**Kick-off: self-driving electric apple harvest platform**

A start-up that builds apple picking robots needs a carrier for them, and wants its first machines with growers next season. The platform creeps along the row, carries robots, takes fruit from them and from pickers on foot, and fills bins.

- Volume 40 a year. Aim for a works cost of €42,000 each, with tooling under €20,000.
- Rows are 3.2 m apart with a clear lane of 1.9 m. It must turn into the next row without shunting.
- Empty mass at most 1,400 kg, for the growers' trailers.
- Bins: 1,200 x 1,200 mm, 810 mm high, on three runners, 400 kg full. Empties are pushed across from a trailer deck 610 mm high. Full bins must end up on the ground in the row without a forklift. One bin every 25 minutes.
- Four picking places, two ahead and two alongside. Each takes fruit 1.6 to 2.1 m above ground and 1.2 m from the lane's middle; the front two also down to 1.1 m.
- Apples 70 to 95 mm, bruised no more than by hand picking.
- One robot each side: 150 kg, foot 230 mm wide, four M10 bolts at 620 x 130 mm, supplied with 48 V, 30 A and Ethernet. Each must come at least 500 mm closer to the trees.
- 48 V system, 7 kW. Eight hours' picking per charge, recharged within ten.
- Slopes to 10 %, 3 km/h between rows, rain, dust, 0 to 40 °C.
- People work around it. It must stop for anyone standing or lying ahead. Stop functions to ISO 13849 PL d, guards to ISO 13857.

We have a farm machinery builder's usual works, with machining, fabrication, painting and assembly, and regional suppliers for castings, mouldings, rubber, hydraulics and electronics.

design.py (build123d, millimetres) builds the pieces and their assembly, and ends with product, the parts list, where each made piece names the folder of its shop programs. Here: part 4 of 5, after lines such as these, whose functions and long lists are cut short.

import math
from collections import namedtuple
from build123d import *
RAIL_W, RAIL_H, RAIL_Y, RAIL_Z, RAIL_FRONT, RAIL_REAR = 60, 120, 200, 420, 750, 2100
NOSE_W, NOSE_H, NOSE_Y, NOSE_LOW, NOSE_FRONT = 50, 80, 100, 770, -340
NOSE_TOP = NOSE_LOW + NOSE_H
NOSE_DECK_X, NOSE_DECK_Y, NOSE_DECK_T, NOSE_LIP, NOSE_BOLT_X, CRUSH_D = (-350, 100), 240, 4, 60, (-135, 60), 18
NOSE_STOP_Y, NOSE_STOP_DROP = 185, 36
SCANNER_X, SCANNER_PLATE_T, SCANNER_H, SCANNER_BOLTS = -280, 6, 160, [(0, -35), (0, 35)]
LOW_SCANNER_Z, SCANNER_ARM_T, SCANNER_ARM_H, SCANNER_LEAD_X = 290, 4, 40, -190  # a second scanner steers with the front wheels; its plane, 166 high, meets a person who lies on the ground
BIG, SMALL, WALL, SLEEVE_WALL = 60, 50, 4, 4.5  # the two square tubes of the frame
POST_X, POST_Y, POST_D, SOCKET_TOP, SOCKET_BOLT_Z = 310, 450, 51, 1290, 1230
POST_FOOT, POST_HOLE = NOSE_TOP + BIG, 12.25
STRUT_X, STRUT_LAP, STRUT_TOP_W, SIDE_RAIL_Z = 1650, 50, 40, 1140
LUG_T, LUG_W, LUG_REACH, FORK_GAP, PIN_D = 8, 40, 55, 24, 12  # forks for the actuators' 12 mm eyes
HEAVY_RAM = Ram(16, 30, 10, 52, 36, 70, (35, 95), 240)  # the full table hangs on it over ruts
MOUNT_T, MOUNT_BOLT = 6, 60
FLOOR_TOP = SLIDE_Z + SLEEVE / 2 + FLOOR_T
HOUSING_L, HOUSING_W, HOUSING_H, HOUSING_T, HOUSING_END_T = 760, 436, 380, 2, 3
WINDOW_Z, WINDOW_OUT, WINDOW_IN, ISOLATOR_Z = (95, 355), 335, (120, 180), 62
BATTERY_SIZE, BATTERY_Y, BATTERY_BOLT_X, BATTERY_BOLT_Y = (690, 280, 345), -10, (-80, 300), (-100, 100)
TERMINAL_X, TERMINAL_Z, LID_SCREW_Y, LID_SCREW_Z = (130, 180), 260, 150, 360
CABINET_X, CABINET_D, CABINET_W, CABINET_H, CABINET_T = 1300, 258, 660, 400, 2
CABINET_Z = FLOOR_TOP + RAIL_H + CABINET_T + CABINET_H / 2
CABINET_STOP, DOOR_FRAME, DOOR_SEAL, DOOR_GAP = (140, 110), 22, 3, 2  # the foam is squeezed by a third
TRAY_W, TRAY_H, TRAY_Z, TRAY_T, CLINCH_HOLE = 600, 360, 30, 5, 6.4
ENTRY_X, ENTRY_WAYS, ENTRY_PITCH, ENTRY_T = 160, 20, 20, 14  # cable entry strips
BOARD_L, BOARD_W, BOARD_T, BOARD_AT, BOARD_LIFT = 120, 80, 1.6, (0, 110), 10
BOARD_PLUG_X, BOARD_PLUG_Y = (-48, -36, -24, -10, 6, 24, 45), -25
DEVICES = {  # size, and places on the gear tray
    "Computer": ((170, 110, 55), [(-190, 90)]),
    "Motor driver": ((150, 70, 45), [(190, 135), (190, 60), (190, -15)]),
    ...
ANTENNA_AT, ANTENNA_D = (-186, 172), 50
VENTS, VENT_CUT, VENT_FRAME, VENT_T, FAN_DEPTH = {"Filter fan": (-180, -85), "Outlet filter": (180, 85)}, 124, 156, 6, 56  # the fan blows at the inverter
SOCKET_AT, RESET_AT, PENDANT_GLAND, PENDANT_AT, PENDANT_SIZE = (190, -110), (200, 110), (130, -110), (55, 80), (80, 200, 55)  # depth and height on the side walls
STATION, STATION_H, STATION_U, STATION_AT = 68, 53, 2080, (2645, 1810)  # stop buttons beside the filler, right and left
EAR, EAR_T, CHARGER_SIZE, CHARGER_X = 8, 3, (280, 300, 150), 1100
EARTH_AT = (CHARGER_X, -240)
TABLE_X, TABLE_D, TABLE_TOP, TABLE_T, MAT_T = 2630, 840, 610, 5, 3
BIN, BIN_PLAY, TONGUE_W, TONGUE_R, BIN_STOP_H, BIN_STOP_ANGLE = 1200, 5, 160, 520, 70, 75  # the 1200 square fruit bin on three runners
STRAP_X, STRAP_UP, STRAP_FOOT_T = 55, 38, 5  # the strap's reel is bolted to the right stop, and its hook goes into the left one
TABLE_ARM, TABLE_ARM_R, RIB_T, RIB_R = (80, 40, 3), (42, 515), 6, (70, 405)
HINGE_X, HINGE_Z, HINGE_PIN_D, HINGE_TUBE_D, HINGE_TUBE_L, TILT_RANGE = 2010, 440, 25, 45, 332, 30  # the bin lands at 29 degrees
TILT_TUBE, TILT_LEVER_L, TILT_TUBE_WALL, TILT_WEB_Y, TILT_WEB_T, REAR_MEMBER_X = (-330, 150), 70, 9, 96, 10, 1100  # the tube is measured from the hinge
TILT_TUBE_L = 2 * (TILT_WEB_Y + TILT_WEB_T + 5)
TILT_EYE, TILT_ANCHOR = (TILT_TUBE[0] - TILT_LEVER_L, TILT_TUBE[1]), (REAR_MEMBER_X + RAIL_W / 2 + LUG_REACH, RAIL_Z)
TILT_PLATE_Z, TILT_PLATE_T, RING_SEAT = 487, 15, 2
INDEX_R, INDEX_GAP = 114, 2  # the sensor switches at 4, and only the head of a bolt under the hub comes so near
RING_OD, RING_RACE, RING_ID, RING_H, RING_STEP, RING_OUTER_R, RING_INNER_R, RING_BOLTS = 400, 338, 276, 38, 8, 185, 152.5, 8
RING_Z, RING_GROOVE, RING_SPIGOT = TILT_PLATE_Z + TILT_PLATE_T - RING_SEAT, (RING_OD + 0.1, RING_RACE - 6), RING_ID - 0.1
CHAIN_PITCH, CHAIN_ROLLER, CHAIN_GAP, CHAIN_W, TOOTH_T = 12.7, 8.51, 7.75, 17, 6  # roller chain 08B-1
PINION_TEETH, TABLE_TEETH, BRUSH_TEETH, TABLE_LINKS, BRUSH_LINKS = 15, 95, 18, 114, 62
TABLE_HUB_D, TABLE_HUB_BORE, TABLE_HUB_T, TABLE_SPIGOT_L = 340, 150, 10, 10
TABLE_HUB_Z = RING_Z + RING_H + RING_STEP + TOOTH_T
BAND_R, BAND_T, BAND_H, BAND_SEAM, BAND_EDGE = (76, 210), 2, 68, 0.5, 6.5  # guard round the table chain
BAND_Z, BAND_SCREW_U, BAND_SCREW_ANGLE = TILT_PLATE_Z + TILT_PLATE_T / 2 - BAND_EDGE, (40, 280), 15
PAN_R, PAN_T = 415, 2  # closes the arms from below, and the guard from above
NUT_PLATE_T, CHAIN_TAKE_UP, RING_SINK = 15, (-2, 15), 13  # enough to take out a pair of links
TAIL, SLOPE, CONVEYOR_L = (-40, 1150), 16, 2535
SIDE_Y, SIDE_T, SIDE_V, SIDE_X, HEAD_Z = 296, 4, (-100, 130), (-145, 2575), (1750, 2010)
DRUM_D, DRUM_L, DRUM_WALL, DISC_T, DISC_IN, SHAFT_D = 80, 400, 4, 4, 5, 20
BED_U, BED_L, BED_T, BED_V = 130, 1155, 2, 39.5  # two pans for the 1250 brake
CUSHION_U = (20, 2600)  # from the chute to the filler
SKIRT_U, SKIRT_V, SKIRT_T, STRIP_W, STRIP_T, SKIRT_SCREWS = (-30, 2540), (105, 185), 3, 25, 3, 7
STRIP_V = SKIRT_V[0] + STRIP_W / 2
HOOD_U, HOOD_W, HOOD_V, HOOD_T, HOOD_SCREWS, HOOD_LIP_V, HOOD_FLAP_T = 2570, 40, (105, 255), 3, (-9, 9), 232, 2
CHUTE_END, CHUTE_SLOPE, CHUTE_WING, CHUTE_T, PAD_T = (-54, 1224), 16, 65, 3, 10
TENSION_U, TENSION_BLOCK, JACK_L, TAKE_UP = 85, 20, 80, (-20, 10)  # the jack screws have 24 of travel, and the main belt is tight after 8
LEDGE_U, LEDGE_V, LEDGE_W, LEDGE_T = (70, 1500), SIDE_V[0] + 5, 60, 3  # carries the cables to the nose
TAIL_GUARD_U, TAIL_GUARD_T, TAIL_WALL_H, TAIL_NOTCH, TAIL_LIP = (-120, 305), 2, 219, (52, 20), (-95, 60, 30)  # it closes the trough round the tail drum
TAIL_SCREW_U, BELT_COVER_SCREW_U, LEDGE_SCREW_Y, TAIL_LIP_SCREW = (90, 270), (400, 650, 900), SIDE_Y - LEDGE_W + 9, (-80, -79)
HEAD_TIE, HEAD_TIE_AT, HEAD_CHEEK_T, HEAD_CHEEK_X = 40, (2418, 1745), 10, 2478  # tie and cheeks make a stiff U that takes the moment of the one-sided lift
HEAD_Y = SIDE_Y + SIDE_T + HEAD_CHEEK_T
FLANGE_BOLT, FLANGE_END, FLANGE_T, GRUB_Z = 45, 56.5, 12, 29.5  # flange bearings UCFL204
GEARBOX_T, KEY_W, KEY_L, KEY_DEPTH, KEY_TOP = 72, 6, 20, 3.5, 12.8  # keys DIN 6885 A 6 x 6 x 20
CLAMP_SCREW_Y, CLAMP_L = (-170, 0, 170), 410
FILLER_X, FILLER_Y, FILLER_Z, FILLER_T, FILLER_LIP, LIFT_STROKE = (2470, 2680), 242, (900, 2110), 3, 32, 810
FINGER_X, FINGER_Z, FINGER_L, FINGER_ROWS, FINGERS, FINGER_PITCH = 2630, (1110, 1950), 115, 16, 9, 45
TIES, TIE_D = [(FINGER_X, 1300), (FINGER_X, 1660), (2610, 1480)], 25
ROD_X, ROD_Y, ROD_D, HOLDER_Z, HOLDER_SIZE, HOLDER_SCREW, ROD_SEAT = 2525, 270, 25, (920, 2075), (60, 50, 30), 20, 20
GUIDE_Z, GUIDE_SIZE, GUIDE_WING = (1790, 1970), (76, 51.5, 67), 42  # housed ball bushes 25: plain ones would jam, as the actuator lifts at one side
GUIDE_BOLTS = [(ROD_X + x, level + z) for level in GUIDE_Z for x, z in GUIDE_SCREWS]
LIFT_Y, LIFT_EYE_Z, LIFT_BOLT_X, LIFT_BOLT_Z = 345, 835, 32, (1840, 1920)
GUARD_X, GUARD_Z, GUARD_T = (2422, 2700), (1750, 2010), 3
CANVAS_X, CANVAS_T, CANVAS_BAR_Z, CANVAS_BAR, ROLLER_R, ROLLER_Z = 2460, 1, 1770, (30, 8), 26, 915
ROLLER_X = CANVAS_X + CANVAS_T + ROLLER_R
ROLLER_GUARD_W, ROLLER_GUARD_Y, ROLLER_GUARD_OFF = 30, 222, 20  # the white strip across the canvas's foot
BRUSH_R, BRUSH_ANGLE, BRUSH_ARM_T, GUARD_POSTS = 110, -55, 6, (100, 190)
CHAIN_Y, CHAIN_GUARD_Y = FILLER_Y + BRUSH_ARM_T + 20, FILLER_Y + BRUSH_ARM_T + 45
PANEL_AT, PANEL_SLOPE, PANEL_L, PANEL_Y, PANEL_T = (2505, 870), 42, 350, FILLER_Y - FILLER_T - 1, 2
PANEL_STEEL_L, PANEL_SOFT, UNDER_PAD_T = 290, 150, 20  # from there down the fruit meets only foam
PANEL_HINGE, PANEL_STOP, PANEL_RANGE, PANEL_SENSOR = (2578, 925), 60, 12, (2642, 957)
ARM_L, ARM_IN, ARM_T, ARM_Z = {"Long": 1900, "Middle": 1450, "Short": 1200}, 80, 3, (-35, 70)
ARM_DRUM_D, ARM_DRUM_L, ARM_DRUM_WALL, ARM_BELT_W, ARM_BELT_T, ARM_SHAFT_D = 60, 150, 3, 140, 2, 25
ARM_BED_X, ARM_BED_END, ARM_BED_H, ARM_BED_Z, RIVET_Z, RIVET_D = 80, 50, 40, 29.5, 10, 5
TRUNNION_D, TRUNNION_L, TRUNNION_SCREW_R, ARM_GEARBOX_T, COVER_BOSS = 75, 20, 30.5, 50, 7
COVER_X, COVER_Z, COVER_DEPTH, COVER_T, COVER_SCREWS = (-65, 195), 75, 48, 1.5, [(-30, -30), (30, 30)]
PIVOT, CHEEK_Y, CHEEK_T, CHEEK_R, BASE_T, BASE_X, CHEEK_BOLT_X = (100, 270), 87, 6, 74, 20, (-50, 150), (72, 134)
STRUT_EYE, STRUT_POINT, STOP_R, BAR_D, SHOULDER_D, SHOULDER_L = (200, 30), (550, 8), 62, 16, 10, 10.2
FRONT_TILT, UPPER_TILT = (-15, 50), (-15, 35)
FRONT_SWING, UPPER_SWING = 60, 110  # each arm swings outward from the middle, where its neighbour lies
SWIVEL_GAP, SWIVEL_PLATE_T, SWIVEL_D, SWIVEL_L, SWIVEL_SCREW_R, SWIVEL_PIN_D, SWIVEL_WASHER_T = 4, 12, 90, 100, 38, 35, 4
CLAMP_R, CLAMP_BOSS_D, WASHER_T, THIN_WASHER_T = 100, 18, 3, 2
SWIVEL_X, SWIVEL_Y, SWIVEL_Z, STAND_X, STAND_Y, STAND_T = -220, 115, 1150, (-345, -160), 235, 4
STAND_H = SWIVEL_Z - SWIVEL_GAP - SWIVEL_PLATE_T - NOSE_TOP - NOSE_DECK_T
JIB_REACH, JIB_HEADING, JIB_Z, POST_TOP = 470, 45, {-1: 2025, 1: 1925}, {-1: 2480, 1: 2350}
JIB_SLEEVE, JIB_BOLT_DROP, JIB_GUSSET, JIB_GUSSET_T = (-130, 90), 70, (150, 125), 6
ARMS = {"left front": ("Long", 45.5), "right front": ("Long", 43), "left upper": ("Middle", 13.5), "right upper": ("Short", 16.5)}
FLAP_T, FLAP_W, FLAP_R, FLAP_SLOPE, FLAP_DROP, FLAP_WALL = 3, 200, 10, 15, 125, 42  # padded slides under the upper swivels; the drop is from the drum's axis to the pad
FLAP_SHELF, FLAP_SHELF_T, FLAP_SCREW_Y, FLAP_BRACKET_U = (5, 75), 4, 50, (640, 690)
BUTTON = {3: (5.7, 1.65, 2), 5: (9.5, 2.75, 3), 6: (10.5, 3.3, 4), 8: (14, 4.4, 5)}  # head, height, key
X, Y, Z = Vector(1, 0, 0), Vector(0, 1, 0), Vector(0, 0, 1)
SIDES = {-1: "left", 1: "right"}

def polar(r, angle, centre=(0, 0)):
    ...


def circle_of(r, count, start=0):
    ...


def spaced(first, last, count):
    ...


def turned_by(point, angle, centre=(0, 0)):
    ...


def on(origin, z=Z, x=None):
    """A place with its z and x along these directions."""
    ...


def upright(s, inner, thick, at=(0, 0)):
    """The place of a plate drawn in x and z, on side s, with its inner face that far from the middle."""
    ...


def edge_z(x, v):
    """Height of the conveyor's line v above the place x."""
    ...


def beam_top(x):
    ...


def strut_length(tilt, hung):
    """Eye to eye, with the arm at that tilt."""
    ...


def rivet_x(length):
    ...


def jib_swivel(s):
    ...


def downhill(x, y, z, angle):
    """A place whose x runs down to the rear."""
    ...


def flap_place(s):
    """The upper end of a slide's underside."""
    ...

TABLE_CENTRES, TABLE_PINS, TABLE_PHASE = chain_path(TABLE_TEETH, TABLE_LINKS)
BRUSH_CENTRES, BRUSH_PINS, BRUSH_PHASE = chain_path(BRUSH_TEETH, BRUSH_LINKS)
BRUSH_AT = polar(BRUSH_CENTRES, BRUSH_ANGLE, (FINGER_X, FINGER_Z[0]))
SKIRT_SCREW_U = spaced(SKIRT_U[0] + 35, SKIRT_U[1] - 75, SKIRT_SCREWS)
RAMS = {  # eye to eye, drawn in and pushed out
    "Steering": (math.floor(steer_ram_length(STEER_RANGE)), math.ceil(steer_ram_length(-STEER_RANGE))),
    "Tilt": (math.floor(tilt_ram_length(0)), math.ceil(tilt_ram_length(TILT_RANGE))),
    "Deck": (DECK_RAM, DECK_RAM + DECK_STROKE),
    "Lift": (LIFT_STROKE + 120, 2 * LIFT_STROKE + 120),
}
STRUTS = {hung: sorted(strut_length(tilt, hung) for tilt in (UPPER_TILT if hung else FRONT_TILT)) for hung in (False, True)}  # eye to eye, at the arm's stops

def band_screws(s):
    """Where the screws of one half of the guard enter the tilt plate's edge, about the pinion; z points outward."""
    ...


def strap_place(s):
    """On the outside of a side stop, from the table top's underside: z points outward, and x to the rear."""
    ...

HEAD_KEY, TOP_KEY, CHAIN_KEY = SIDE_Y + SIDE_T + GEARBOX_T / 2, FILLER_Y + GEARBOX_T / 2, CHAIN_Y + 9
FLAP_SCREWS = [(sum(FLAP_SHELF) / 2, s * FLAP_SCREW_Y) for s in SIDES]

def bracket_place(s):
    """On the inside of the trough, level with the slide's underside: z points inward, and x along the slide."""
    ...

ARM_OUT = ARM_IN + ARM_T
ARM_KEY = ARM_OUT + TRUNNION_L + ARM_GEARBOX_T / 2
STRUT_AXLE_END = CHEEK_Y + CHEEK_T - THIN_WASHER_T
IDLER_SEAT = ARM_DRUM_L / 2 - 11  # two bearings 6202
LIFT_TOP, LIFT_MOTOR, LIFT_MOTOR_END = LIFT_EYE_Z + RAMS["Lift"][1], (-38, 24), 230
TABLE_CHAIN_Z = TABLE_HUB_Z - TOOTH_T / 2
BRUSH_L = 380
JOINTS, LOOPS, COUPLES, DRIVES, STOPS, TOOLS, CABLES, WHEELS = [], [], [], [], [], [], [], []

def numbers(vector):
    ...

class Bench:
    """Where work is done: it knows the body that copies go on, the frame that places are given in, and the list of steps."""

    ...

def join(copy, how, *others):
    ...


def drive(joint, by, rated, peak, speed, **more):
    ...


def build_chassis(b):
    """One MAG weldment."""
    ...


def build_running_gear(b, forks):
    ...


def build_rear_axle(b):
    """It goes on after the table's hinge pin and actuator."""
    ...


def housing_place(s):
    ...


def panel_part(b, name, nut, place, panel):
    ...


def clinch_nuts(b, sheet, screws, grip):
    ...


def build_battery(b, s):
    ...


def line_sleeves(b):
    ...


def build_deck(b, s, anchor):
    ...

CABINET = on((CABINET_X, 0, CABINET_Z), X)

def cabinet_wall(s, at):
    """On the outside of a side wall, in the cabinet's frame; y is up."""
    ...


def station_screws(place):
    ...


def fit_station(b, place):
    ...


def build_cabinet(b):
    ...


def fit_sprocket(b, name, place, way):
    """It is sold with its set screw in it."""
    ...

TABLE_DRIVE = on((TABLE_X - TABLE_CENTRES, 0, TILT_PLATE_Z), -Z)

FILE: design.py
def build_table(b, anchor):
    hinge, pinion_x = (HINGE_X, HINGE_Z), TABLE_X - TABLE_CENTRES
    (tube_x, tube_z), (eye_x, eye_z) = turned_by(TILT_TUBE, 0, hinge), turned_by(TILT_EYE, 0, hinge)
    frame = b.aside("table tilt")
    cross = frame.fit("Tilt tube", on((tube_x, -TILT_TUBE_L / 2, tube_z), Y))
    for s in SIDES:
        frame.fit("Tilt lever", upright(s, HEAVY_RAM.gap / 2, HEAVY_RAM.lug, (eye_x, eye_z)), s * Y, 110, weld=[cross])
    webs = [frame.fit("Tilt web", upright(s, TILT_WEB_Y, TILT_WEB_T, hinge), s * Y, 30, weld=[cross]) for s in SIDES]
    tube = frame.fit("Hinge tube", on((HINGE_X, 0, HINGE_Z), Y), Y, 290, weld=webs)
    frame.fit("Tilt plate", Pos(pinion_x, 0, TILT_PLATE_Z), weld=webs)
    for s in SIDES:
        frame.fit("Hinge bush", on((HINGE_X, s * HINGE_TUBE_L / 2, HINGE_Z), s * Y), s * Y, 30, press=[tube])
        frame.fit("Plug 45", on((tube_x, s * TILT_TUBE_L / 2, tube_z), s * Y), s * Y, 20, press=[cross])
    turn = TABLE_PHASE[0] + 6 * 360 / PINION_TEETH  # the set screw faces forward
    key = Vector(polar(1, turn))
    motor = frame.unit([("Table gearmotor", frame.body), ("Table output", "table pinion", Rot(0, 0, -turn))], TABLE_DRIVE, -Z, 90)
    frame.fit("Nut plate", Pos(pinion_x, 0, TILT_PLATE_Z + TILT_PLATE_T), Z, 80)
    frame.drive_in("Bolt M10x100", [TABLE_DRIVE * Pos(s * FLANGE_BOLT, 0, GEARBOX_T) for s in SIDES])
    frame.unit([("Slewing outer", frame.body), ("Slewing inner", "turntable")], Pos(TABLE_X, 0, RING_Z))
    frame.drive_in("Cap screw M10x40", [Pos(*polar(RING_OUTER_R, 22.5 + 45 * k, (TABLE_X, 0)), RING_Z + RING_H - RING_SINK) for k in range(RING_BOLTS)], 55)
    frame.drive_in("Index sensor", [on((TABLE_X + INDEX_R, 0, TILT_PLATE_Z), -Z)], 60)
    eye = Vector(eye_x, 0, eye_z)
    rod = eye - anchor.position
    parts = b.unit([("Tilt actuator", "tilt actuator"), ("Tilt ram", "tilt ram", Pos(0, 0, rod.length))], on(anchor.position, rod, rod.cross(Y)), (8, 0, 7), 700)
    b.clevis(anchor, size=HEAVY_RAM)
    b.bring("tilt frame", frame, Z, 230)
    b.fit("Hinge pin", on((HINGE_X, 0, HINGE_Z), Y), -Y, 470)
    ends = [on((HINGE_X, s * (RAIL_Y + RAIL_W / 2), HINGE_Z), s * Y) for s in SIDES]
    b.drive_in("Large washer", ends)
    b.drive_in("Bolt M12x20", [end * Pos(0, 0, WASHER_T) for end in ends])
    b.on("table tilt").clevis(on(eye, Y), size=HEAVY_RAM)
    pinion = fit_sprocket(b.on("table pinion"), "Pinion", on((pinion_x, 0, TABLE_CHAIN_Z), -Z, key), Z)
    wheel = b.on("turntable").fit("Table sprocket", Pos(TABLE_X, 0, TABLE_HUB_Z - TOOTH_T))
    links = b.on("table tilt").fit("Table chain", Pos(pinion_x, 0, TABLE_CHAIN_Z), "wound")
    table, low = b.aside("turntable", Pos(TABLE_X, 0, 0)), TABLE_HUB_Z + TABLE_HUB_T
    top = table.fit("Table top", Pos(0, 0, TABLE_TOP - MAT_T - TABLE_T))
    spokes = [table.fit("Table arm", Rot(0, 0, 90 * k) * on((TABLE_ARM_R[0], 0, low + TABLE_ARM[1] / 2), X), -Z, weld=[top]) for k in range(4)]
    spokes += [table.fit("Table rib", Rot(0, 0, 45 + 90 * k) * on((0, 0, low), X), -Z, weld=[top]) for k in range(4)]
    table.fit("Table hub", Pos(0, 0, TABLE_HUB_Z), -Z, weld=spokes)
    table.fit("Table pan", Pos(0, 0, low - PAN_T), -Z, weld=spokes)
    table.fit("Table mat", Pos(0, 0, TABLE_TOP - MAT_T), glue=[top])
    index = on((INDEX_R, 0, TABLE_HUB_Z - TABLE_SPIGOT_L), -Z)
    table.drive_in("Large washer", [index])
    table.drive_in("Bolt M12x20", [index * Pos(0, 0, WASHER_T)])
    reel = Pos(0, 0, TABLE_TOP - MAT_T - TABLE_T) * strap_place(1)
    table.fit("Bin strap", reel, Plane(reel).z_dir)
    table.bolt(10, 25, [reel * on((0, 0, -TABLE_T), -Z)], TABLE_T + STRAP_FOOT_T, (Vector(0, *polar(60, BIN_STOP_ANGLE)),))
    b.bring("table", table)
    b.on("turntable").drive_in("Bolt M10x35", [Pos(*polar(RING_INNER_R, 22.5 + 45 * k, (TABLE_X, 0)), low) for k in range(RING_BOLTS)], 90)
    guard = b.on("table tilt", Pos(pinion_x, 0, BAND_Z))
    for s in SIDES:
        guard.fit("Table guard", on((0, 0, BAND_H / 2), -s * Z), s * Y, 220)
        guard.drive_in("Screw M5x10", [Pos(0, 0, BAND_EDGE) * screw * Pos(0, 0, BAND_T) for screw in band_screws(s)])
    b.joint("table tilt", "hinge", "frame", (HINGE_X, 0, HINGE_Z), Y, range=[0, TILT_RANGE])
    b.joint("tilt actuator", "hinge", "frame", anchor.position, Y, range=[-11, 0])
    b.joint("tilt ram", "slide", "tilt actuator", eye, rod, range=[round(length - rod.length, 2) for length in RAMS["Tilt"]])
    LOOPS.append({"between": ["tilt ram", "table tilt"], "at": numbers(eye), "axis": [0, 1, 0]})
    b.joint("turntable", "hinge", "table tilt", (TABLE_X, 0, RING_Z), Z)
    b.joint("table pinion", "hinge", "table tilt", (pinion_x, 0, TABLE_CHAIN_Z), Z)
    COUPLES.append({"follows": "table pinion", "drive": "turntable", "between": [pinion, wheel], "belt": links})
    drive("table tilt", parts, 7200, 8600, 1.5, brake=True)  # 25 kN on 288 mm of lever; the full bin asks 11 kN standing and 24 kN over a rut, of the 50 kN that it holds
    drive("turntable", motor, 155, 240, 44, brake=True)  # 25 N m at 47 rpm, chain 95:15
    TOOLS.append({"on": top, "at": [TABLE_X, 0, TABLE_TOP - MAT_T], "payload_kg": 400})


def weld_drum(b, shaft_name, kind="Drum", length=DRUM_L, thick=DISC_T):
    """Shaft, two discs and the tube, about z."""
    shaft = b.fit(shaft_name)
    discs = [b.fit(f"{kind} disc", on((0, 0, s * (length / 2 - DISC_IN - thick)), s * Z), s * Z, 200, weld=[shaft]) for s in SIDES]
    return shaft, b.fit(f"{kind} tube", Location(), -Z, length + 100, weld=discs)


def fit_key(b, shaft, z):
    b.fit("Key", on((SHAFT_D / 2 - KEY_DEPTH, 0, z), X, Z), X, 8, press=[shaft])


def flange_bearings(b, fixed, turning, centre, inner, along):
    """One on each end of a shaft across the machine, facing inward."""
    for s in SIDES:
        place = on((centre[0], s * inner, centre[1]), -s * Y, along)
        b.unit([("Flange bearing", fixed), ("Flange insert", turning)], place, s * Y, 140)
        b.on(turning).drive_in("Set screw M6x5", [place * on((0, SHAFT_D / 2 + 5, GRUB_Z), Y)])


def bearing_bolts(b, s, centre, along, inner, outer, length, then=()):
    b.bolt(10, length, [on(Vector(centre[0], s * outer, centre[1]) + along * (k * FLANGE_BOLT), s * Y) for k in SIDES], outer - inner + FLANGE_T, then)


def fit_gearmotor(b, place, turning):
    return b.unit([("Gearmotor", b.body), ("Gearmotor output", turning)], place, Plane(place).z_dir, 80)


UP_BELT = Vector(math.cos(math.radians(SLOPE)), 0, math.sin(math.radians(SLOPE)))
CONVEYOR = on((TAIL[0], 0, TAIL[1]), UP_BELT.cross(Y), UP_BELT)
HEAD_DRIVE = CONVEYOR * on((CONVEYOR_L, SIDE_Y + SIDE_T, 0), Y, -X)
STATIONS = {-1: on((STATION_AT[0], -HEAD_Y - GUARD_T, STATION_AT[1]), -Y, Z), 1: CONVEYOR * on((STATION_U, SIDE_Y + SIDE_T, 0), Y, X)}


def clamp_cloth(b, name, place, thick, screw, laid=None):
    way = Plane(place).z_dir
    cloth = b.fit(name, place, laid or way, 20)
    b.fit("Clamp strip", place * Pos(0, 0, thick), way, 20)
    b.drive_in(screw, [place * Pos(y, 0, thick + STRIP_T) for y in CLAMP_SCREW_Y])
    return cloth


def build_flap(b, s):
    side, place = SIDES[s].title(), flap_place(s)
    b.fit(f"{side} flap bracket", bracket_place(s), Z, 100)
    b.drive_in("Screw M5x16", [CONVEYOR * on((u, s * (SIDE_Y + SIDE_T + SKIRT_T + STRIP_T), STRIP_V), s * Y) for u in FLAP_BRACKET_U])
    flap = b.fit(f"{side} flap", place * Rot(0, 0, -90))
    b.drive_in("Screw M5x8", [place * Pos(x, y, FLAP_T) for x, y in FLAP_SCREWS])
    b.fit(f"{side} flap pad", place * Pos(0, 0, FLAP_T), glue=[flap])


def ledge_screws(places, thick):
    return [on((u, s * LEDGE_SCREW_Y, LEDGE_V - thick), -Z) for u in places for s in SIDES]


def build_conveyor(b):
    trough, outside = b.aside(), SIDE_Y + SIDE_T
    u = trough.on(place=CONVEYOR)
    left = trough.fit("Left side", upright(-1, SIDE_Y, SIDE_T))
    pans = [u.fit("Belt pan", on((BED_U + k * BED_L, 0, BED_V), -Z, Y), Y, weld=[left]) for k in range(2)]
    slide = downhill(CHUTE_END[0], 0, CHUTE_END[1], CHUTE_SLOPE)
    chute = trough.fit("Chute", slide, Y, weld=[left])
    bar = trough.fit("Canvas bar", on((CANVAS_X - CANVAS_BAR[1], 0, CANVAS_BAR_Z), X), Y, weld=[left])
    sides = {-1: left, 1: trough.fit("Right side", upright(1, SIDE_Y, SIDE_T), Y, weld=[*pans, chute, bar])}
    tie = trough.fit("Head tie", on((HEAD_TIE_AT[0], -outside, HEAD_TIE_AT[1]), Y, -X), -Z, weld=sides.values())
    for s in SIDES:
        trough.fit("Head cheek", upright(s, outside, HEAD_CHEEK_T), s * Y, weld=[sides[s], tie])
    skirt_screws = {s: [on((x, s * (outside + SKIRT_T + STRIP_T), STRIP_V), s * Y) for x in SKIRT_SCREW_U] for s in SIDES}
    hood_screws = {s: [on((HOOD_U + x, s * (outside + HOOD_T), STRIP_V), s * Y) for x in HOOD_SCREWS] for s in SIDES}
    clinch_nuts(trough, sides[1], station_screws(STATIONS[1]), EAR_T + SIDE_T)
    for s in SIDES:
        clinch_nuts(u, sides[s], skirt_screws[s], SIDE_T + SKIRT_T + STRIP_T)
        u.fit("Tension block", on((TENSION_U, s * (SIDE_Y - TENSION_BLOCK / 2), 0), X), -s * Y, weld=[sides[s]])
        u.fit("Cable ledge", on((0, s * (SIDE_Y - LEDGE_W / 2), LEDGE_V + LEDGE_T * (s > 0)), -s * Z), -Z, weld=[sides[s]])
    pad = trough.fit("Chute pad", slide * Pos(0, 0, CHUTE_T), glue=[chute])
    trough.fit("Chute rim", slide * Pos(0, 0, CHUTE_T + PAD_T), glue=[pad])
    drums = {}
    for body, name, at, way in (("tail drum", "Tail shaft", 0, -Z), ("main belt", "Head shaft", CONVEYOR_L, Z)):
        group = u.aside(body)
        shaft = group.on(place=on((at, 0, 0), Y, -X))
        copy, drums[body] = weld_drum(shaft, name)
        flange_bearings(group, "frame", body, (at, 0), SIDE_Y, X)
        if at:
            fit_key(shaft, copy, HEAD_KEY)
        u.bring(body + " set", group, way, 190)
        if at:
            motor = fit_gearmotor(trough, HEAD_DRIVE, body)
        for s in SIDES:
            driven = at and s > 0
            bearing_bolts(u, s, (at, 0), X, SIDE_Y, outside + GEARBOX_T * driven, 100 if driven else 30)
        u.joint(body, "hinge", "frame", (at, 0, 0), Y)
    for s in SIDES:
        clinch_nuts(u, sides[s], hood_screws[s], SIDE_T + HOOD_T)
        u.jack_screw(on((0, s * (SIDE_Y - TENSION_BLOCK / 2), 0), X, Z), (-70 * s * Y, -150 * Z))
    belt = u.fit("Main belt", on((0, 0, 0), Y), "wound")
    under, lips = u.aside(), [on((TAIL_LIP_SCREW[0], s * outside, TAIL_LIP_SCREW[1]), s * Y) for s in SIDES]
    clinch_nuts(under, under.fit("Tail guard", Pos(0, 0, LEDGE_V - TAIL_GUARD_T)), lips, SIDE_T + TAIL_GUARD_T)
    trough.bring("tail guard set", under, -Z, 240)
    u.drive_in("Screw M5x10", lips)
    u.drive_in("Screw M5x8", ledge_screws(TAIL_SCREW_U, TAIL_GUARD_T))
    trough.fit("Transfer lip", on((CANVAS_X - CANVAS_BAR[1], 0, CANVAS_BAR_Z + CANVAS_BAR[0] / 2), -Y), X, glue=[bar])
    for s in SIDES:
        u.fit("Side cushion", on((CUSHION_U[s > 0], s * SIDE_Y, BED_V), -s * X, -s * Y), Z, 100, glue=[sides[s], *pans])
        u.fit("Skirt", upright(s, outside, SKIRT_T), s * Y)
        u.fit("Skirt strip", upright(s, outside + SKIRT_T, STRIP_T, (0, STRIP_V)), s * Y)
    u.drive_in("Screw M5x12", skirt_screws[-1] + skirt_screws[1])
    top, lip = u.aside(), on((HOOD_U + HOOD_W / 2 + HOOD_T + 4, 0, HOOD_LIP_V), X)
    hood = top.fit("Hood", on((HOOD_U, 0, HOOD_V[1]), -Z, Y))
    clinch_nuts(top, hood, [lip * Pos(y, 0, 0) for y in CLAMP_SCREW_Y], HOOD_T)
    clamp_cloth(top, "Hood flap", lip, HOOD_FLAP_T, "Screw M5x10")
    u.bring("hood set", top, Z, 200)
    u.drive_in("Screw M5x10", hood_screws[-1] + hood_screws[1])
    fit_station(trough, STATIONS[1])
    b.bring("main conveyor", trough, (0.87, 0, 0.5), 700)
    for s in SIDES:
        for x, aside in ((POST_X, 60), (STRUT_X, -60)):
            b.bolt(12, 30, [on((x, s * (outside + MOUNT_T), beam_top(x) + MOUNT_BOLT), s * Y)], MOUNT_T + SIDE_T, (-48 * s * Y, aside * UP_BELT, -150 * Z))
        build_flap(b, s)
    below = b.on(place=CONVEYOR)
    below.fit("Belt cover", Pos(0, 0, LEDGE_V - COVER_T), -Z, 2, (350 * X, -15 * Z, -900 * Y))
    below.drive_in("Screw M5x8", ledge_screws(BELT_COVER_SCREW_U, COVER_T), 20, (300 * X, -900 * Y))
    COUPLES.append({"follows": "tail drum", "drive": "main belt", "between": [drums["tail drum"], drums["main belt"]], "belt": belt})
    drive("main belt", motor, 25, 40, 280)


FINGER_DRIVE = on((FINGER_X, FILLER_Y, FINGER_Z[1]), Y, -Z)
LIFT_DRIVE = on((ROD_X, LIFT_Y, LIFT_TOP), -Z)


def build_filler_side(b, s):
    side, turn = b.aside(), Rot(0, 0, 90 - 90 * s)
    foot, head = [Pos(ROD_X, s * ROD_Y, z) * turn for z in HOLDER_Z]
    holder = side.fit("Rod holder", foot)
    for x in (FORK_GAP / 2, -FORK_GAP / 2 - LUG_T) * (s > 0):
        side.fit("Lift fork", on((ROD_X + x, 0, 0), X), -Z, weld=[holder])
    side.fit("Guide rod", foot * Pos(0, 0, HOLDER_SIZE[2] / 2 - ROD_SEAT))
    for z in GUIDE_Z:
        side.on("frame").fit("Guide block", on((ROD_X, s * SIDE_Y, z), -s * Y), Z, HOLDER_Z[1] + 50 - z)
    side.fit("Rod holder", head * Rot(0, 180, 0))
    wall = side.aside()
    sheet = wall.fit(f"{SIDES[s].title()} filler side", on((sum(FILLER_X) / 2, s * FILLER_Y, 0), -s * Y))
    jack = Vector(FINGER_X, s * (FILLER_Y - FILLER_T - TENSION_BLOCK / 2), FINGER_Z[0])
    wall.fit("Tension block", on(jack + TENSION_U * Z, Z, Y), -s * Y, weld=[sheet])
    wall.jack_screw(on(jack))  # it pushes the lower bearing down, to tension and track the belt
    side.bring(f"{SIDES[s]} filler wall", wall, -s * Y, 60)
    side.drive_in("Screw M8x16", [on((ROD_X + k * HOLDER_SCREW, s * (FILLER_Y - FILLER_T), z), -s * Y) for k in SIDES for z in HOLDER_Z])
    b.bring(f"{SIDES[s]} filler frame", side, s * Y, 80)


def build_filler(b):
    f, inner, arm = b.aside("filler lift"), FILLER_Y - FILLER_T, FILLER_Y + BRUSH_ARM_T
    lower, upper = [(FINGER_X, z) for z in FINGER_Z]

    def heading(angle):
        x, z = polar(1, BRUSH_ANGLE + angle)
        return Vector(x, 0, z)

    def close_side(s):
        f.drive_in("Bolt M10x20", [on((x, s * FILLER_Y, z), s * Y) for x, z in TIES])
        f.drive_in("Screw M8x16", [on((ROLLER_X, s * FILLER_Y, ROLLER_Z), s * Y)])
        f.fit("Brush arm", upright(s, FILLER_Y, BRUSH_ARM_T, lower), s * Y)
        forward = (-100 * X, -60 * s * Y, -150 * X)
        bearing_bolts(f, s, lower, Z, inner, arm, 35, forward)
        bearing_bolts(f, s, upper, Z, inner, FILLER_Y + GEARBOX_T * (s > 0), 100 if s > 0 else 30, forward)

    def bring_shaft(body, name, centre, key, key_z, face, along):
        group = f.aside(body)
        shaft = group.on(place=on((centre[0], 0, centre[1]), Y, key))
        if body == "brush":
            copy, drum = shaft.fit(name), shaft.fit("Brush", way=-Z, travel=460)
            shaft.drive_in("Set screw M6x10", [on((0, SHAFT_D / 2 + 10, BRUSH_L / 2 + 8), Y)])
        else:
            copy, drum = weld_drum(shaft, name)
        flange_bearings(group, f.body, body, centre, face, along)
        fit_key(shaft, copy, key_z)
        f.bring(body + " set", group, -Y, 100)
        f.joint(body, "hinge", f.body, (centre[0], 0, centre[1]), -Y)
        return drum

    build_filler_side(f, 1)
    for x, z in TIES:
        f.fit("Filler tie", on((x, 0, z), Y), -Y)
    _, roller = f.unit([("Roller spindle", f.body), ("Canvas roller", "canvas roller")], on((ROLLER_X, 0, ROLLER_Z), Y), -Y)
    top_drum = bring_shaft("finger belt", "Top shaft", upper, -Z, TOP_KEY, inner, Z)
    low_drum = bring_shaft("lower drum", "Chain shaft", lower, heading(BRUSH_PHASE[0]), CHAIN_KEY, inner, Z)
    motor = fit_gearmotor(f, FINGER_DRIVE, "finger belt")
    close_side(1)
    bring_shaft("brush", "Chain shaft", BRUSH_AT, heading(BRUSH_PHASE[1]), CHAIN_KEY, FILLER_Y, heading(0))
    bearing_bolts(f, 1, BRUSH_AT, heading(0), FILLER_Y, arm, 30)
    build_filler_side(f, -1)
    close_side(-1)
    bearing_bolts(f, -1, BRUSH_AT, heading(0), FILLER_Y, arm, 30)
    wheels = [fit_sprocket(f.on(body), name, on((at[0], CHAIN_Y, at[1]), Y, heading(phase)), Y) for body, name, at, phase in zip(("lower drum", "brush"), ("Pinion", "Brush sprocket"), (lower, BRUSH_AT), BRUSH_PHASE)]
    links = f.fit("Brush chain", on((FINGER_X, CHAIN_Y, FINGER_Z[0]), -Y, heading(0)), "wound")
    posts = [on(Vector(FINGER_X, arm, FINGER_Z[0]) + heading(0) * u, Y) for u in GUARD_POSTS]
    f.drive_in("Standoff M6x45", posts)
    f.fit("Chain guard", on((FINGER_X, CHAIN_GUARD_Y + COVER_T, FINGER_Z[0]), -Y, heading(0)), Y)
    f.drive_in("Screw M6x8", [post * Pos(0, 0, CHAIN_GUARD_Y + COVER_T - arm) for post in posts])
    normal = Vector(math.sin(math.radians(PANEL_SLOPE)), 0, math.cos(math.radians(PANEL_SLOPE)))
    panel = f.aside("level panel", on((PANEL_AT[0], 0, PANEL_AT[1]), normal, -Y))
    tray = panel.fit("Level panel")
    panel.fit("Panel pad", Pos(0, 0, PANEL_T), Z, 170, glue=[tray])
    panel.fit("Under pad", Pos(0, 0, -UNDER_PAD_T), -Z, glue=[tray])
    for x in (-PANEL_Y - PAD_T, PANEL_Y):
        panel.fit("Ear pad", on((x, 0, 0), X), x * X, glue=[tray])
    f.bring("panel", panel, -Z, 120)
    for s in SIDES:
        pins = [on((PANEL_HINGE[0] + x, s * inner, PANEL_HINGE[1]), -s * Y) for x in (0, PANEL_STOP)]
        _, stop = f.drive_in("Shoulder screw 10x10", pins, 60, (75 * Z, -250 * X))
        f.drive_in("Nut M8", [pin * on((0, 0, -FILLER_T), -Z) for pin in pins])
    f.drive_in("Panel sensor", [on((PANEL_SENSOR[0], FILLER_Y, PANEL_SENSOR[1]), Y)])
    belt = f.fit("Finger belt", on((FINGER_X, 0, FINGER_Z[0]), Y, Z), "wound")
    canvas = clamp_cloth(b, "Canvas", on((CANVAS_X, 0, CANVAS_BAR_Z), X), CANVAS_T, "Screw M5x12")
    b.bring("bin filler", f, X, 250)
    join(canvas, "glue", roller)
    posts = [on((FILLER_X[0], s * ROLLER_GUARD_Y, ROLLER_Z), -X) for s in SIDES]
    b.on(f.body).drive_in("Standoff M6x20", posts)
    b.on(f.body).fit("Roller guard", on((FILLER_X[0] - ROLLER_GUARD_OFF, 0, ROLLER_Z), -X), -X)
    b.on(f.body).drive_in("Screw M6x8", [post * Pos(0, 0, ROLLER_GUARD_OFF + STRIP_T) for post in posts])
    cover = b.aside()
    guard = cover.fit("Head guard", on((0, -HEAD_Y - GUARD_T, 0), Y))
    clinch_nuts(cover, guard, station_screws(STATIONS[-1]), EAR_T + GUARD_T)
    fit_station(cover, STATIONS[-1])
    b.bring("head guard set", cover, -Y, 60)
    b.drive_in("Bolt M8x30", [on((x, s * (HEAD_Y + GUARD_T * (s < 0)), z), s * Y) for s in SIDES for x, z in GUIDE_BOLTS])
    lift = b.unit([("Lift actuator", "frame"), ("Lift ram", f.body, Pos(0, 0, RAMS["Lift"][1]) * Rot(0, 0, 90))], LIFT_DRIVE, Y)
    for s in SIDES:
        b.bolt(8, 35, [on((ROD_X + s * LIFT_BOLT_X, HEAD_Y + 8, z), Y, Z) for z in LIFT_BOLT_Z], HEAD_Y - SIDE_Y + 8, (15 * s * X, 330 * Z))
    b.on(f.body).clevis(on((ROD_X, LIFT_Y, LIFT_EYE_Z), X))
    b.joint(f.body, "slide", "frame", (ROD_X, 0, GUIDE_Z[0]), Z, range=[0, LIFT_STROKE])
    b.joint("canvas roller", "hinge", f.body, (ROLLER_X, 0, ROLLER_Z), Y)
    b.joint("level panel", "hinge", f.body, (PANEL_HINGE[0], 0, PANEL_HINGE[1]), -Y, range=[0, PANEL_RANGE], holds_by="load")
    STOPS.extend({"joint": "level panel", "at": at, "between": [tray, stop]} for at in (0, PANEL_RANGE))
    COUPLES.append({"follows": "lower drum", "drive": "finger belt", "between": [low_drum, top_drum], "belt": belt})
    COUPLES.append({"follows": "brush", "drive": "lower drum", "between": wheels[::-1], "belt": links})
    COUPLES.append({"follows": "canvas roller", "drive": f.body, "ratio": round(-math.degrees(1 / ROLLER_R), 2), "between": [roller, canvas], "friction": True})
    drive("finger belt", motor, 25, 40, 280)
    drive(f.body, lift, 1500, 2000, 20, brake=True)


def swivel_place(s, hung):
    """x toward the arm's tip, z from the swivel toward the tilt axis."""
    return on((*jib_swivel(s), JIB_Z[s]), -Z, X) if hung else on((SWIVEL_X, s * SWIVEL_Y, SWIVEL_Z), Z, -X)


def arm_name(s, hung):
    return f"{SIDES[s]} {'upper' if hung else 'front'}"

def arm_place(s, hung):
    """In the swivel's frame."""
    x, z = polar(1, ARMS[arm_name(s, hung)][1] * (-1 if hung else 1))
    return on((PIVOT[0], 0, PIVOT[1]), Vector(-z, 0, x) * (-1 if hung else 1), Vector(x, 0, z))


def build_arm(b, s, hung, plate):
    """A conveyor arm with its yoke, drive and gas spring, into the swivel on that plate."""
    name, seat = arm_name(s, hung), SWIVEL_GAP + SWIVEL_PLATE_T
    (kind, drawn), tilts, swings = ARMS[name], UPPER_TILT if hung else FRONT_TILT, [0, UPPER_SWING if hung else FRONT_SWING]
    swing, tilt, drum, idler, gas, rod = [f"{name} {word}" for word in ("swing", "tilt", "belt", "idler", "strut", "strut rod")]
    length, out = ARM_L[kind], s if hung else -s  # out: the motor's side in the arm's frame
    b = b.on(place=swivel_place(s, hung))
    swivel = b.aside(place=on((0, 0, -seat), -Z))
    housing = swivel.fit("Swivel housing")
    races = [swivel.ball_bearing("6007", Pos(0, 0, z), "frame", swing, way) for z, way in ((0, -Z), (SWIVEL_L - 14, Z))]
    b.bring(f"{name} swivel", swivel, -Z, 30)
    b.drive_in("Screw M6x25", [Pos(*p, -SWIVEL_GAP) for p in circle_of(SWIVEL_SCREW_R, 4, 45)])

    yoke = b.aside(swing)
    arm = yoke.on(tilt, arm_place(s, hung))

    def bring_side(k):
        side = arm.aside()
        hub = side.on(place=on((0, k * ARM_OUT, 0), k * Y))
        trunnion = hub.fit("Trunnion")
        outer, inner = hub.ball_bearing("6204", Location(), tilt, drum, -Z)
        join(outer, "press", trunnion)
        side.fit(f"{kind} arm side", upright(k, ARM_IN, ARM_T), -k * Y)
        hub.drive_in("Screw M5x12", [on((*p, -ARM_T), -Z) for p in circle_of(TRUNNION_SCREW_R, 3)])
        arm.bring(f"{name} side {SIDES[k]}", side, k * Y, 100)
        return inner

    def end_bolt(place):
        arm.drive_in("Large washer M8", [place])
        arm.drive_in("Bolt M8x16", [place * Pos(0, 0, THIN_WASHER_T)])

    def close_side(k):
        arm.drive_in("Rivet", [on((x, k * ARM_OUT, RIVET_Z), k * Y) for x in rivet_x(length)])
        end_bolt(on((length, k * ARM_OUT, 0), k * Y))

    first = bring_side(-out)
    arm.fit(f"{kind} arm bed", on((ARM_BED_X, 0, ARM_BED_Z), X, -Y), out * Y)
    stop = arm.fit("Stop bar", on((STOP_R, 0, 0), Y), out * Y, 20)
    rollers = arm.aside(idler, on((length, 0, 0), Y))
    roller = rollers.fit("Idler roller")
    rings = rollers.ball_bearing("6202", Pos(0, 0, -ARM_DRUM_L / 2), idler, tilt, -Z)
    axle = rollers.on(tilt).fit("Idler axle", Location(), Z, 160, press=rings[1:])
    rings = rings + rollers.ball_bearing("6202", Pos(0, 0, IDLER_SEAT), idler, tilt, Z)
    join(roller, "press", *rings[::2])
    join(axle, "press", rings[3])
    arm.bring(f"{name} idler set", rollers, out * Y)
    close_side(-out)
    root = arm.aside(drum, on((0, 0, 0), out * Y))
    shaft, tube = weld_drum(root, "Arm shaft", "Arm drum", ARM_DRUM_L, 3)
    arm.bring(f"{name} drum", root, out * Y)
    join(shaft, "press", first, bring_side(out))
    close_side(out)
    fit_key(arm.on(drum, on((0, 0, 0), out * Y)), shaft, ARM_KEY)
    cheeks = {}
    for k in SIDES:
        yoke.fit("Tilt bush", on((PIVOT[0], k * CHEEK_Y, PIVOT[1]), k * Y), k * Y, 90)
        cheeks[k] = yoke.fit("Hanging cheek" if hung else "Standing cheek", upright(k, CHEEK_Y, CHEEK_T), k * Y, 90)
    foot = yoke.aside()
    base = foot.fit("Yoke base")
    pin = foot.fit("Swivel pin", on((0, 0, 0), -Z), -Z, weld=[base])
    boss = foot.fit("Clamp boss", on((CLAMP_R, 0, BASE_T), -Z), -Z, weld=[base])
    pad = foot.fit("Friction pad", Pos(CLAMP_R, 0, -SWIVEL_GAP), -Z, glue=[base])
    yoke.bring(f"{name} base", foot, -Z)
    yoke.drive_in("Bolt M10x20", [on((x, k * (CHEEK_Y + CHEEK_T), BASE_T / 2), k * Y) for k in SIDES for x in CHEEK_BOLT_X])
    face = arm.on(place=on((0, out * (ARM_OUT + TRUNNION_L), 0), out * Y))
    motor = face.unit([("Arm gearmotor", tilt), ("Arm output", drum)])
    face.drive_in("Cap screw M5x60", [Pos(*p, ARM_GEARBOX_T) for p in circle_of(TRUNNION_SCREW_R, 3, 60)])
    top = ARM_GEARBOX_T + COVER_BOSS + COVER_T
    face.fit("Motor cover", on((0, 0, top), -Z))
    face.drive_in("Screw M5x8", [Pos(*p, top) for p in COVER_SCREWS])
    up, y = -1 if hung else 1, -s * (CHEEK_Y + CHEEK_T + SHOULDER_L / 2)
    px, pz = turned_by((STRUT_POINT[0], up * STRUT_POINT[1]), up * drawn, PIVOT)
    far, near, now = Vector(px, y, pz), Vector(STRUT_EYE[0], y, STRUT_EYE[1]), strut_length(drawn, hung)
    across = on((STRUT_POINT[0], 0, STRUT_POINT[1]), out * Y)
    arm.fit("Strut axle", across, out * Y, 190)
    end_bolt(across * on((0, 0, -ARM_OUT), -Z))
    arm.fit("Strut spacer", across * Pos(0, 0, ARM_OUT), out * Y, 20)
    arm.drive_in("Large washer M8", [across * Pos(0, 0, STRUT_AXLE_END)])
    sold_as = "Traction" if hung else "Push"
    spring = yoke.unit([(f"{sold_as} gas tube", gas), (f"{sold_as} gas rod", rod, Pos(0, 0, now))], on(far, near - far, Y.cross(near - far)), -s * Y, 20)
    arm.drive_in("Shoulder screw 10x10", [across * Pos(0, 0, CHEEK_Y + CHEEK_T)], 25)
    eye = on((STRUT_EYE[0], -s * (CHEEK_Y + CHEEK_T), STRUT_EYE[1]), -s * Y)
    yoke.drive_in("Shoulder screw 10x10", [eye], 25)
    yoke.drive_in("Thin nut M8", [eye * on((0, 0, -CHEEK_T), -Z)])  # locks it in the cheek's thread
    belt = arm.fit(f"{kind} arm belt", on((0, 0, 0), Y), "wound")
    b.bring(f"{name} arm", yoke, Z, 155)
    for outer, inner in races:
        join(outer, "press", housing)
        join(inner, "press", pin)
    for washer, screw, place, thick in (("Swivel washer", "Nut M20", on((0, 0, -seat - SWIVEL_L), -Z), SWIVEL_WASHER_T), ("Large washer", "Clamp lever", on((CLAMP_R, 0, -seat), -Z), WASHER_T)):
        b.on(swing).drive_in(washer, [place], 35)
        b.on(swing).drive_in(screw, [place * Pos(0, 0, thick)], 30)

    b.joint(swing, "hinge", "frame", (0, 0, 0), -s * Z, range=swings, holds_by=[pad, plate])
    arm.joint(tilt, "hinge", swing, (0, 0, 0), -Y, range=[t - drawn for t in tilts], holds_by=spring, **({"after": {swing: 90}} if hung else {}))
    arm.joint(drum, "hinge", tilt, (0, 0, 0), -Y)
    arm.joint(idler, "hinge", tilt, (length, 0, 0), -Y)
    b.joint(gas, "hinge", tilt, far, Y)
    b.joint(rod, "slide", gas, near, near - far, range=[round(end - now, 2) for end in STRUTS[hung]])
    LOOPS.append({"between": [rod, swing], "at": b.point(near), "axis": b.way(Y)})
    STOPS.extend({"joint": swing, "at": at, "between": [boss, plate]} for at in swings)
    STOPS.extend({"joint": tilt, "at": t - drawn, "between": [stop, cheeks[s]]} for t in tilts)
    COUPLES.append({"follows": idler, "drive": drum, "between": [roller, tube], "belt": belt})
    drive(drum, motor, 5, 8, 360)


def build_nose(b):
    b.fit("Scanner", Pos(SCANNER_X, 0, NOSE_LOW - SCANNER_PLATE_T), -X, 120)
    b.drive_in("Screw M6x16", [Pos(SCANNER_X + x, y, NOSE_LOW) for x, y in SCANNER_BOLTS])
    b.on("steering").fit("Scanner", Pos(SCANNER_X, 0, LOW_SCANNER_Z), -X, 120)
    b.on("steering").drive_in("Screw M6x12", [Pos(SCANNER_X + x, y, LOW_SCANNER_Z + SCANNER_ARM_T) for x, y in SCANNER_BOLTS])
    stand, top = b.aside(), NOSE_TOP + NOSE_DECK_T
    deck = stand.fit("Nose deck", on((0, 0, top), -Z))
    wall = stand.fit("Stand wall", on((STAND_X[1], 0, top), -X, -Y), weld=[deck])
    web = stand.fit("Stand web", on((0, 3, top), -Y), -X, weld=[deck, wall])
    plate = stand.fit("Stand top", Pos(0, 0, top + STAND_H), weld=[wall, web])
    for s in SIDES:
        panel_part(stand, "Stop button", "Switch nut", on((NOSE_DECK_X[0], s * NOSE_STOP_Y, top - NOSE_STOP_DROP), -X), NOSE_DECK_T)
    b.bring("arm stand", stand, Z, 160)
    b.bolt(10, 100, [Pos(x, s * NOSE_Y, top) for x in NOSE_BOLT_X for s in SIDES], NOSE_H + NOSE_DECK_T)
    for s in SIDES:
        build_arm(b, s, False, plate)


def build_post(b, s):
    yoke, top = JIB_Z[s], POST_TOP[s]
    side, axis = SIDES[s].title(), Pos(POST_X, s * POST_Y, 0)
    tube = b.fit(f"{side} post", axis * Pos(0, 0, POST_FOOT), Z, 400)
    b.bolt(12, 80, [axis * on((0, s * BIG / 2, SOCKET_BOLT_Z), s * Y)], BIG)
    jib, turned = b.aside(), axis * Rot(0, 0, -s * JIB_HEADING)
    plate = jib.fit("Jib plate", on((*jib_swivel(s), yoke + SWIVEL_GAP + SWIVEL_PLATE_T * (s < 0)), s * Z))
    sleeve = jib.fit("Jib sleeve", turned * Pos(0, 0, yoke + JIB_SLEEVE[0]), Z, 150, weld=[plate])
    jib.fit("Jib tube", turned * on((BIG / 2, 0, yoke + SWIVEL_GAP + SWIVEL_PLATE_T + SMALL / 2), X), weld=[plate, sleeve])
    jib.fit("Jib gusset", turned * on((BIG / 2, JIB_GUSSET_T / 2, yoke + SWIVEL_GAP), -Y), -Z, 140, weld=[plate, sleeve])
    build_arm(jib, s, True, plate)
    b.bring(f"{SIDES[s]} jib", jib, Z, top - yoke - JIB_SLEEVE[0] + 10)
    b.bolt(12, 80, [turned * on((0, -s * BIG / 2, yoke - JIB_BOLT_DROP), -s * Y)], BIG)
    b.fit("Post plug", axis * Pos(0, 0, top), press=[tube])


def build_machine():
    b = Bench()
    ends, forks = build_chassis(b)
    for name, place, way, tube in ends:
        b.fit(name, place, way, 20, press=[tube])
    build_running_gear(b, forks)
    build_table(b, forks["tilt"])
    build_rear_axle(b)
    line_sleeves(b)
    for s in SIDES:
        build_battery(b, s)
    for s in SIDES:
        build_deck(b, s, forks[s])
    build_cabinet(b)
    build_nose(b)
    build_conveyor(b)
    build_filler(b)
    for s in (1, -1):
        build_post(b, s)


build_machine()


# ---------------------------------------------------------------- cables
# Rails: 48 V, 200 A: two batteries side by side, each with its own fuse and contactor, which its master switch closes; then the main fuse and
#        two contactors in series; single cores 35 mm2. The second closes 2 s after the first, once the resistor across it has charged the drives.
#        48 V from the branch fuses behind the contactors: 3 x 40 A to the motor drivers (2 x 6 mm2), 2 x 30 A to the robot sockets (2 x 4 mm2).
#        24 V, 15 A from the converter, which has a 15 A fuse ahead of the contactors; each outlet has a fuse of 2 to 5 A; 2 x 0.75 mm2.  Neither pole touches the frame.
# Inverter: the axle motor (three cables 35 mm2, 120 A, 275 A peak), its spring brake and encoder (one cable 8 x 0.75).
# Driver 1: steering (15 A peak) and lift (8 A peak), each 2 x 2.5 with Hall leads; table motor, main belt and finger belt (2 x 2.5, 10 A peak).
# Driver 2: the four arm motors (2 x 1, 3 A peak).
# Driver 3, hold-to-run: table tilt (20 A peak) and both deck actuators (8 A peak), each 2 x 2.5 with Hall leads.
# Interface board: steering sensor, index sensor, panel sensor (3 x 0.25), the relay's state and a run permit that gives it 24 V but can't reset it (4 x 0.25), CAN to drivers, inverter and computer.
# Computer: upper scanner and robot sockets (Ethernet), antenna (coax), the pendant's joystick and keys (CAN).
#        It tips the table only while the filler is up and the index sensor is on, so a broken lead forbids tipping.
# Charger: 30 A through a 40 A fuse to the batteries (2 x 6); its earth lead (6 mm2) goes to a bare spot on the floor plate; its interlock contacts go to the safety relay.
# Fan: 24 V from the converter. 43 m3/h through both filters and the walls carry off 350 W at 17 K.
# Safety relay, inputs of two channels each (4 x 0.75): stop buttons at the nose, on the cabinet, beside the filler and on the pendant; the fields of both scanners, which it also feeds;
#        both robot sockets; the charger's contacts, open while the mains lead is in; the pendant's enabling switch; the axle's safety encoder (8 x 0.25).
#        Stop: it drops both contactors and watches their mirror contacts, and opens the safe-torque-off inputs of inverter and drivers (4 x 0.75); the axle brake closes.
#        Only the reset button lets it on again.
#        Hold-to-run, without the computer: driver 3 has torque only while the enabling switch is held, and the relay stops the machine if the axle runs backward without it.
#        By itself the machine only drives forward, behind its scanners.
# The cables are tied to the tubes and ledges every 300 mm; ties and lugs aren't drawn, nor the turns of the pendant's spiral lead
HEAVY, MOTOR, LIGHT = 12, 8, 6  # diameters
WAY_X, UNDER_FLOOR, UNDER_BEAM, OVER_CABINET, LANE_V = CABINET_X + ENTRY_X, 745, 452, 1440, -86


def cable(d, *runs):
    """Each run is a body and the corners of the way on it; between two runs the cable hangs free."""
    through = []
    for body, *corners in runs:
        points = [Vector(corner) for corner in corners]
        ways = [(b - a).normalized() for a, b in zip(points, points[1:])]
        through.append([body, numbers(points[0]), numbers(ways[0])])
        for corner, before, after in zip(points[1:], ways, ways[1:]):
            back = 3.3 * d * math.tan(math.radians(before.get_angle(after)) / 2)
            if back > 0.1:
                through += [[body, numbers(corner - before * back), numbers(before)], [body, numbers(corner + after * back), numbers(after)]]
        through.append([body, numbers(points[-1]), numbers(ways[-1])])
    CABLES.append({"d": d, "finish": "black rubber", "through": through})


def in_frame(place, *points):
    return [(place * Pos(point)).position for point in points]


def terminal(name, number, copy=0):
    """A terminal of a device in the cabinet, from 0 to 8 along its strip."""
    if name == "Interface board":
        return in_frame(CABINET, (BOARD_AT[0] + BOARD_PLUG_X[number], BOARD_AT[1] + BOARD_PLUG_Y, TRAY_Z + BOARD_LIFT + BOARD_T))[0]
    (length, _, height), places = DEVICES[name]
    return in_frame(CABINET, (places[copy][0] + (number - 4) * (length - 24) / 8, places[copy][1], TRAY_Z + height))[0]


RELAY_LEADS = ["supply", "computer", "left nose", "left station", "left stop", "left socket", "axle encoder", "board", "contactor 1", "contactor 2", "inverter",
               "scanner", "low scanner", "charger", "right socket", "reset", "pendant", "right stop", "right station", "right nose", "drivers 1 and 2", "driver 3"]


def relay(lead):
    """The safety relay's terminal for that lead, as terminal() takes it."""
    return "Safety relay", spaced(-0.35, 8.35, len(RELAY_LEADS))[RELAY_LEADS.index(lead)]


def leaving(start, way, z):
    """From a terminal through that way of the upper or lower entry strip, to that height."""
    return ["frame", start, start + 42 * X, (WAY_X, way, start.Z), (WAY_X, way, z)]


def jumper(d, start, end, x):
    cable(d, ["frame", start, (x, start.Y, start.Z), (x, end.Y, end.Z), end])


def lane(x, y):
    return x, y, edge_z(x, LANE_V)


def to_wall(start, s, at, inside, lift=0):
    """From a terminal to the back of something in a side wall."""
    x, z = CABINET_X + at[0], CABINET_Z + at[1] + lift
    return ["frame", start, (x, start.Y, start.Z), (x, s * 240, z), (x, s * (CABINET_W / 2 - inside), z)]


def wire_cabinet():
    for d, start, end in (
        (HEAVY, ("Main fuse", 3), ("Contactor", 8, 0)), (HEAVY, ("Contactor", 0, 0), ("Contactor", 8, 1)), (HEAVY, ("Contactor", 0, 1), ("Inverter", 8)), (HEAVY, ("Main fuse", 5), ("Inverter", 7)),
        (HEAVY, ("Contactor", 2, 1), ("Branch fuses", 0)), (HEAVY, ("Main fuse", 6), ("Branch fuses", 1)),
        (LIGHT, ("Precharge resistor", 8), ("Contactor", 6.5, 1)), (LIGHT, ("Precharge resistor", 0), ("Contactor", 3.5, 1)),
        *[(HEAVY, ("Branch fuses", 4.5 + 1.5 * k), ("Motor driver", 0, k)) for k in range(3)], (MOTOR, ("Main fuse", 4), ("Converter", 0)),
        (LIGHT, ("Converter", 2), ("Computer", 0)), (LIGHT, ("Converter", 4), ("Interface board", 0)), (LIGHT, ("Converter", 6), relay("supply")),
        (LIGHT, relay("contactor 1"), ("Contactor", 5, 0)), (LIGHT, relay("contactor 2"), ("Contactor", 5, 1)), (LIGHT, relay("board"), ("Interface board", 3)),
        (LIGHT, relay("inverter"), ("Inverter", 6)), (LIGHT, relay("drivers 1 and 2"), ("Motor driver", 8, 1)), (LIGHT, ("Motor driver", 7.5, 1), ("Motor driver", 8, 0)), (LIGHT, relay("driver 3"), ("Motor driver", 8, 2)),
        (LIGHT, ("Computer", 8), ("Interface board", 1)), (LIGHT, ("Computer", 7), relay("computer")), (LIGHT, ("Interface board", 2), ("Motor driver", 1, 0)),
        (LIGHT, ("Motor driver", 2, 0), ("Motor driver", 2, 1)), (LIGHT, ("Motor driver", 1, 1), ("Motor driver", 1, 2)), (LIGHT, ("Motor driver", 2, 2), ("Inverter", 5)),
    ):
        jumper(d, terminal(*start), terminal(*end), WAY_X - 20)
    jumper(LIGHT, terminal("Computer", 3), in_frame(CABINET, (*ANTENNA_AT, 9))[0], WAY_X - 20)
    start, (fan,) = terminal("Converter", 8), in_frame(CABINET, (*VENTS["Filter fan"], CABINET_D + 2 * CABINET_T + DOOR_GAP - FAN_DEPTH))
    jumper(LIGHT, start, fan + Vector(0, -40, 42), WAY_X + 15)
    for s, power, data in ((-1, 2, 1), (1, 3, 6)):
        cable(LIGHT, to_wall(terminal(*relay(f"{SIDES[s]} stop")), s, CABINET_STOP, 45))
        for d, start, lift in ((MOTOR, ("Branch fuses", power), 0), (LIGHT, relay(f"{SIDES[s]} socket"), 7), (LIGHT, ("Computer", data), -7)):
            cable(d, to_wall(terminal(*start), s, SOCKET_AT, 9, lift))
    cable(LIGHT, to_wall(terminal(*relay("reset")), 1, RESET_AT, 45))
    *lead, gland = to_wall(terminal(*relay("pendant")), 1, PENDANT_GLAND, -70)
    end, = in_frame(CABINET * cabinet_wall(1, PENDANT_AT), (0, -PENDANT_SIZE[1] / 2, PENDANT_SIZE[2] / 2))
    cable(MOTOR, [*lead, gland, (end.X, end.Y, gland[2]), end])
    cable(HEAVY, [*leaving(terminal("Main fuse", 2), 50, FLOOR_TOP + 50), (CHARGER_X + CHARGER_SIZE[0] / 2, 50, FLOOR_TOP + 50)])
    z = FLOOR_TOP + 50
    cable(LIGHT, [*leaving(terminal(*relay("charger")), 190, z), (CABINET_X, 120, z), (CHARGER_X + CHARGER_SIZE[0] / 2, 120, z)])
    cable(LIGHT, ["frame", (CHARGER_X, -CHARGER_SIZE[1] / 2, FLOOR_TOP + 40), (*EARTH_AT, FLOOR_TOP + 40), (*EARTH_AT, FLOOR_TOP + BUTTON[5][1])])
    for s, ways, poles in ((-1, (-10, -30), (0, 7)), (1, (30, 10), (1, 8))):
        for y, way, pole in zip(TERMINAL_X, ways, poles):
            end, = in_frame(housing_place(s), (-BATTERY_Y - BATTERY_SIZE[1] / 2 - 20, y, TERMINAL_Z))
            cable(HEAVY, [*leaving(terminal("Main fuse", pole), way, end.Z), (end.X, way, end.Z), end])
        cable(LIGHT, ["frame", *in_frame(housing_place(s), (HOUSING_W / 2 - 50, 0, ISOLATOR_Z), (BATTERY_SIZE[1] / 2 - BATTERY_Y, 0, ISOLATOR_Z))])
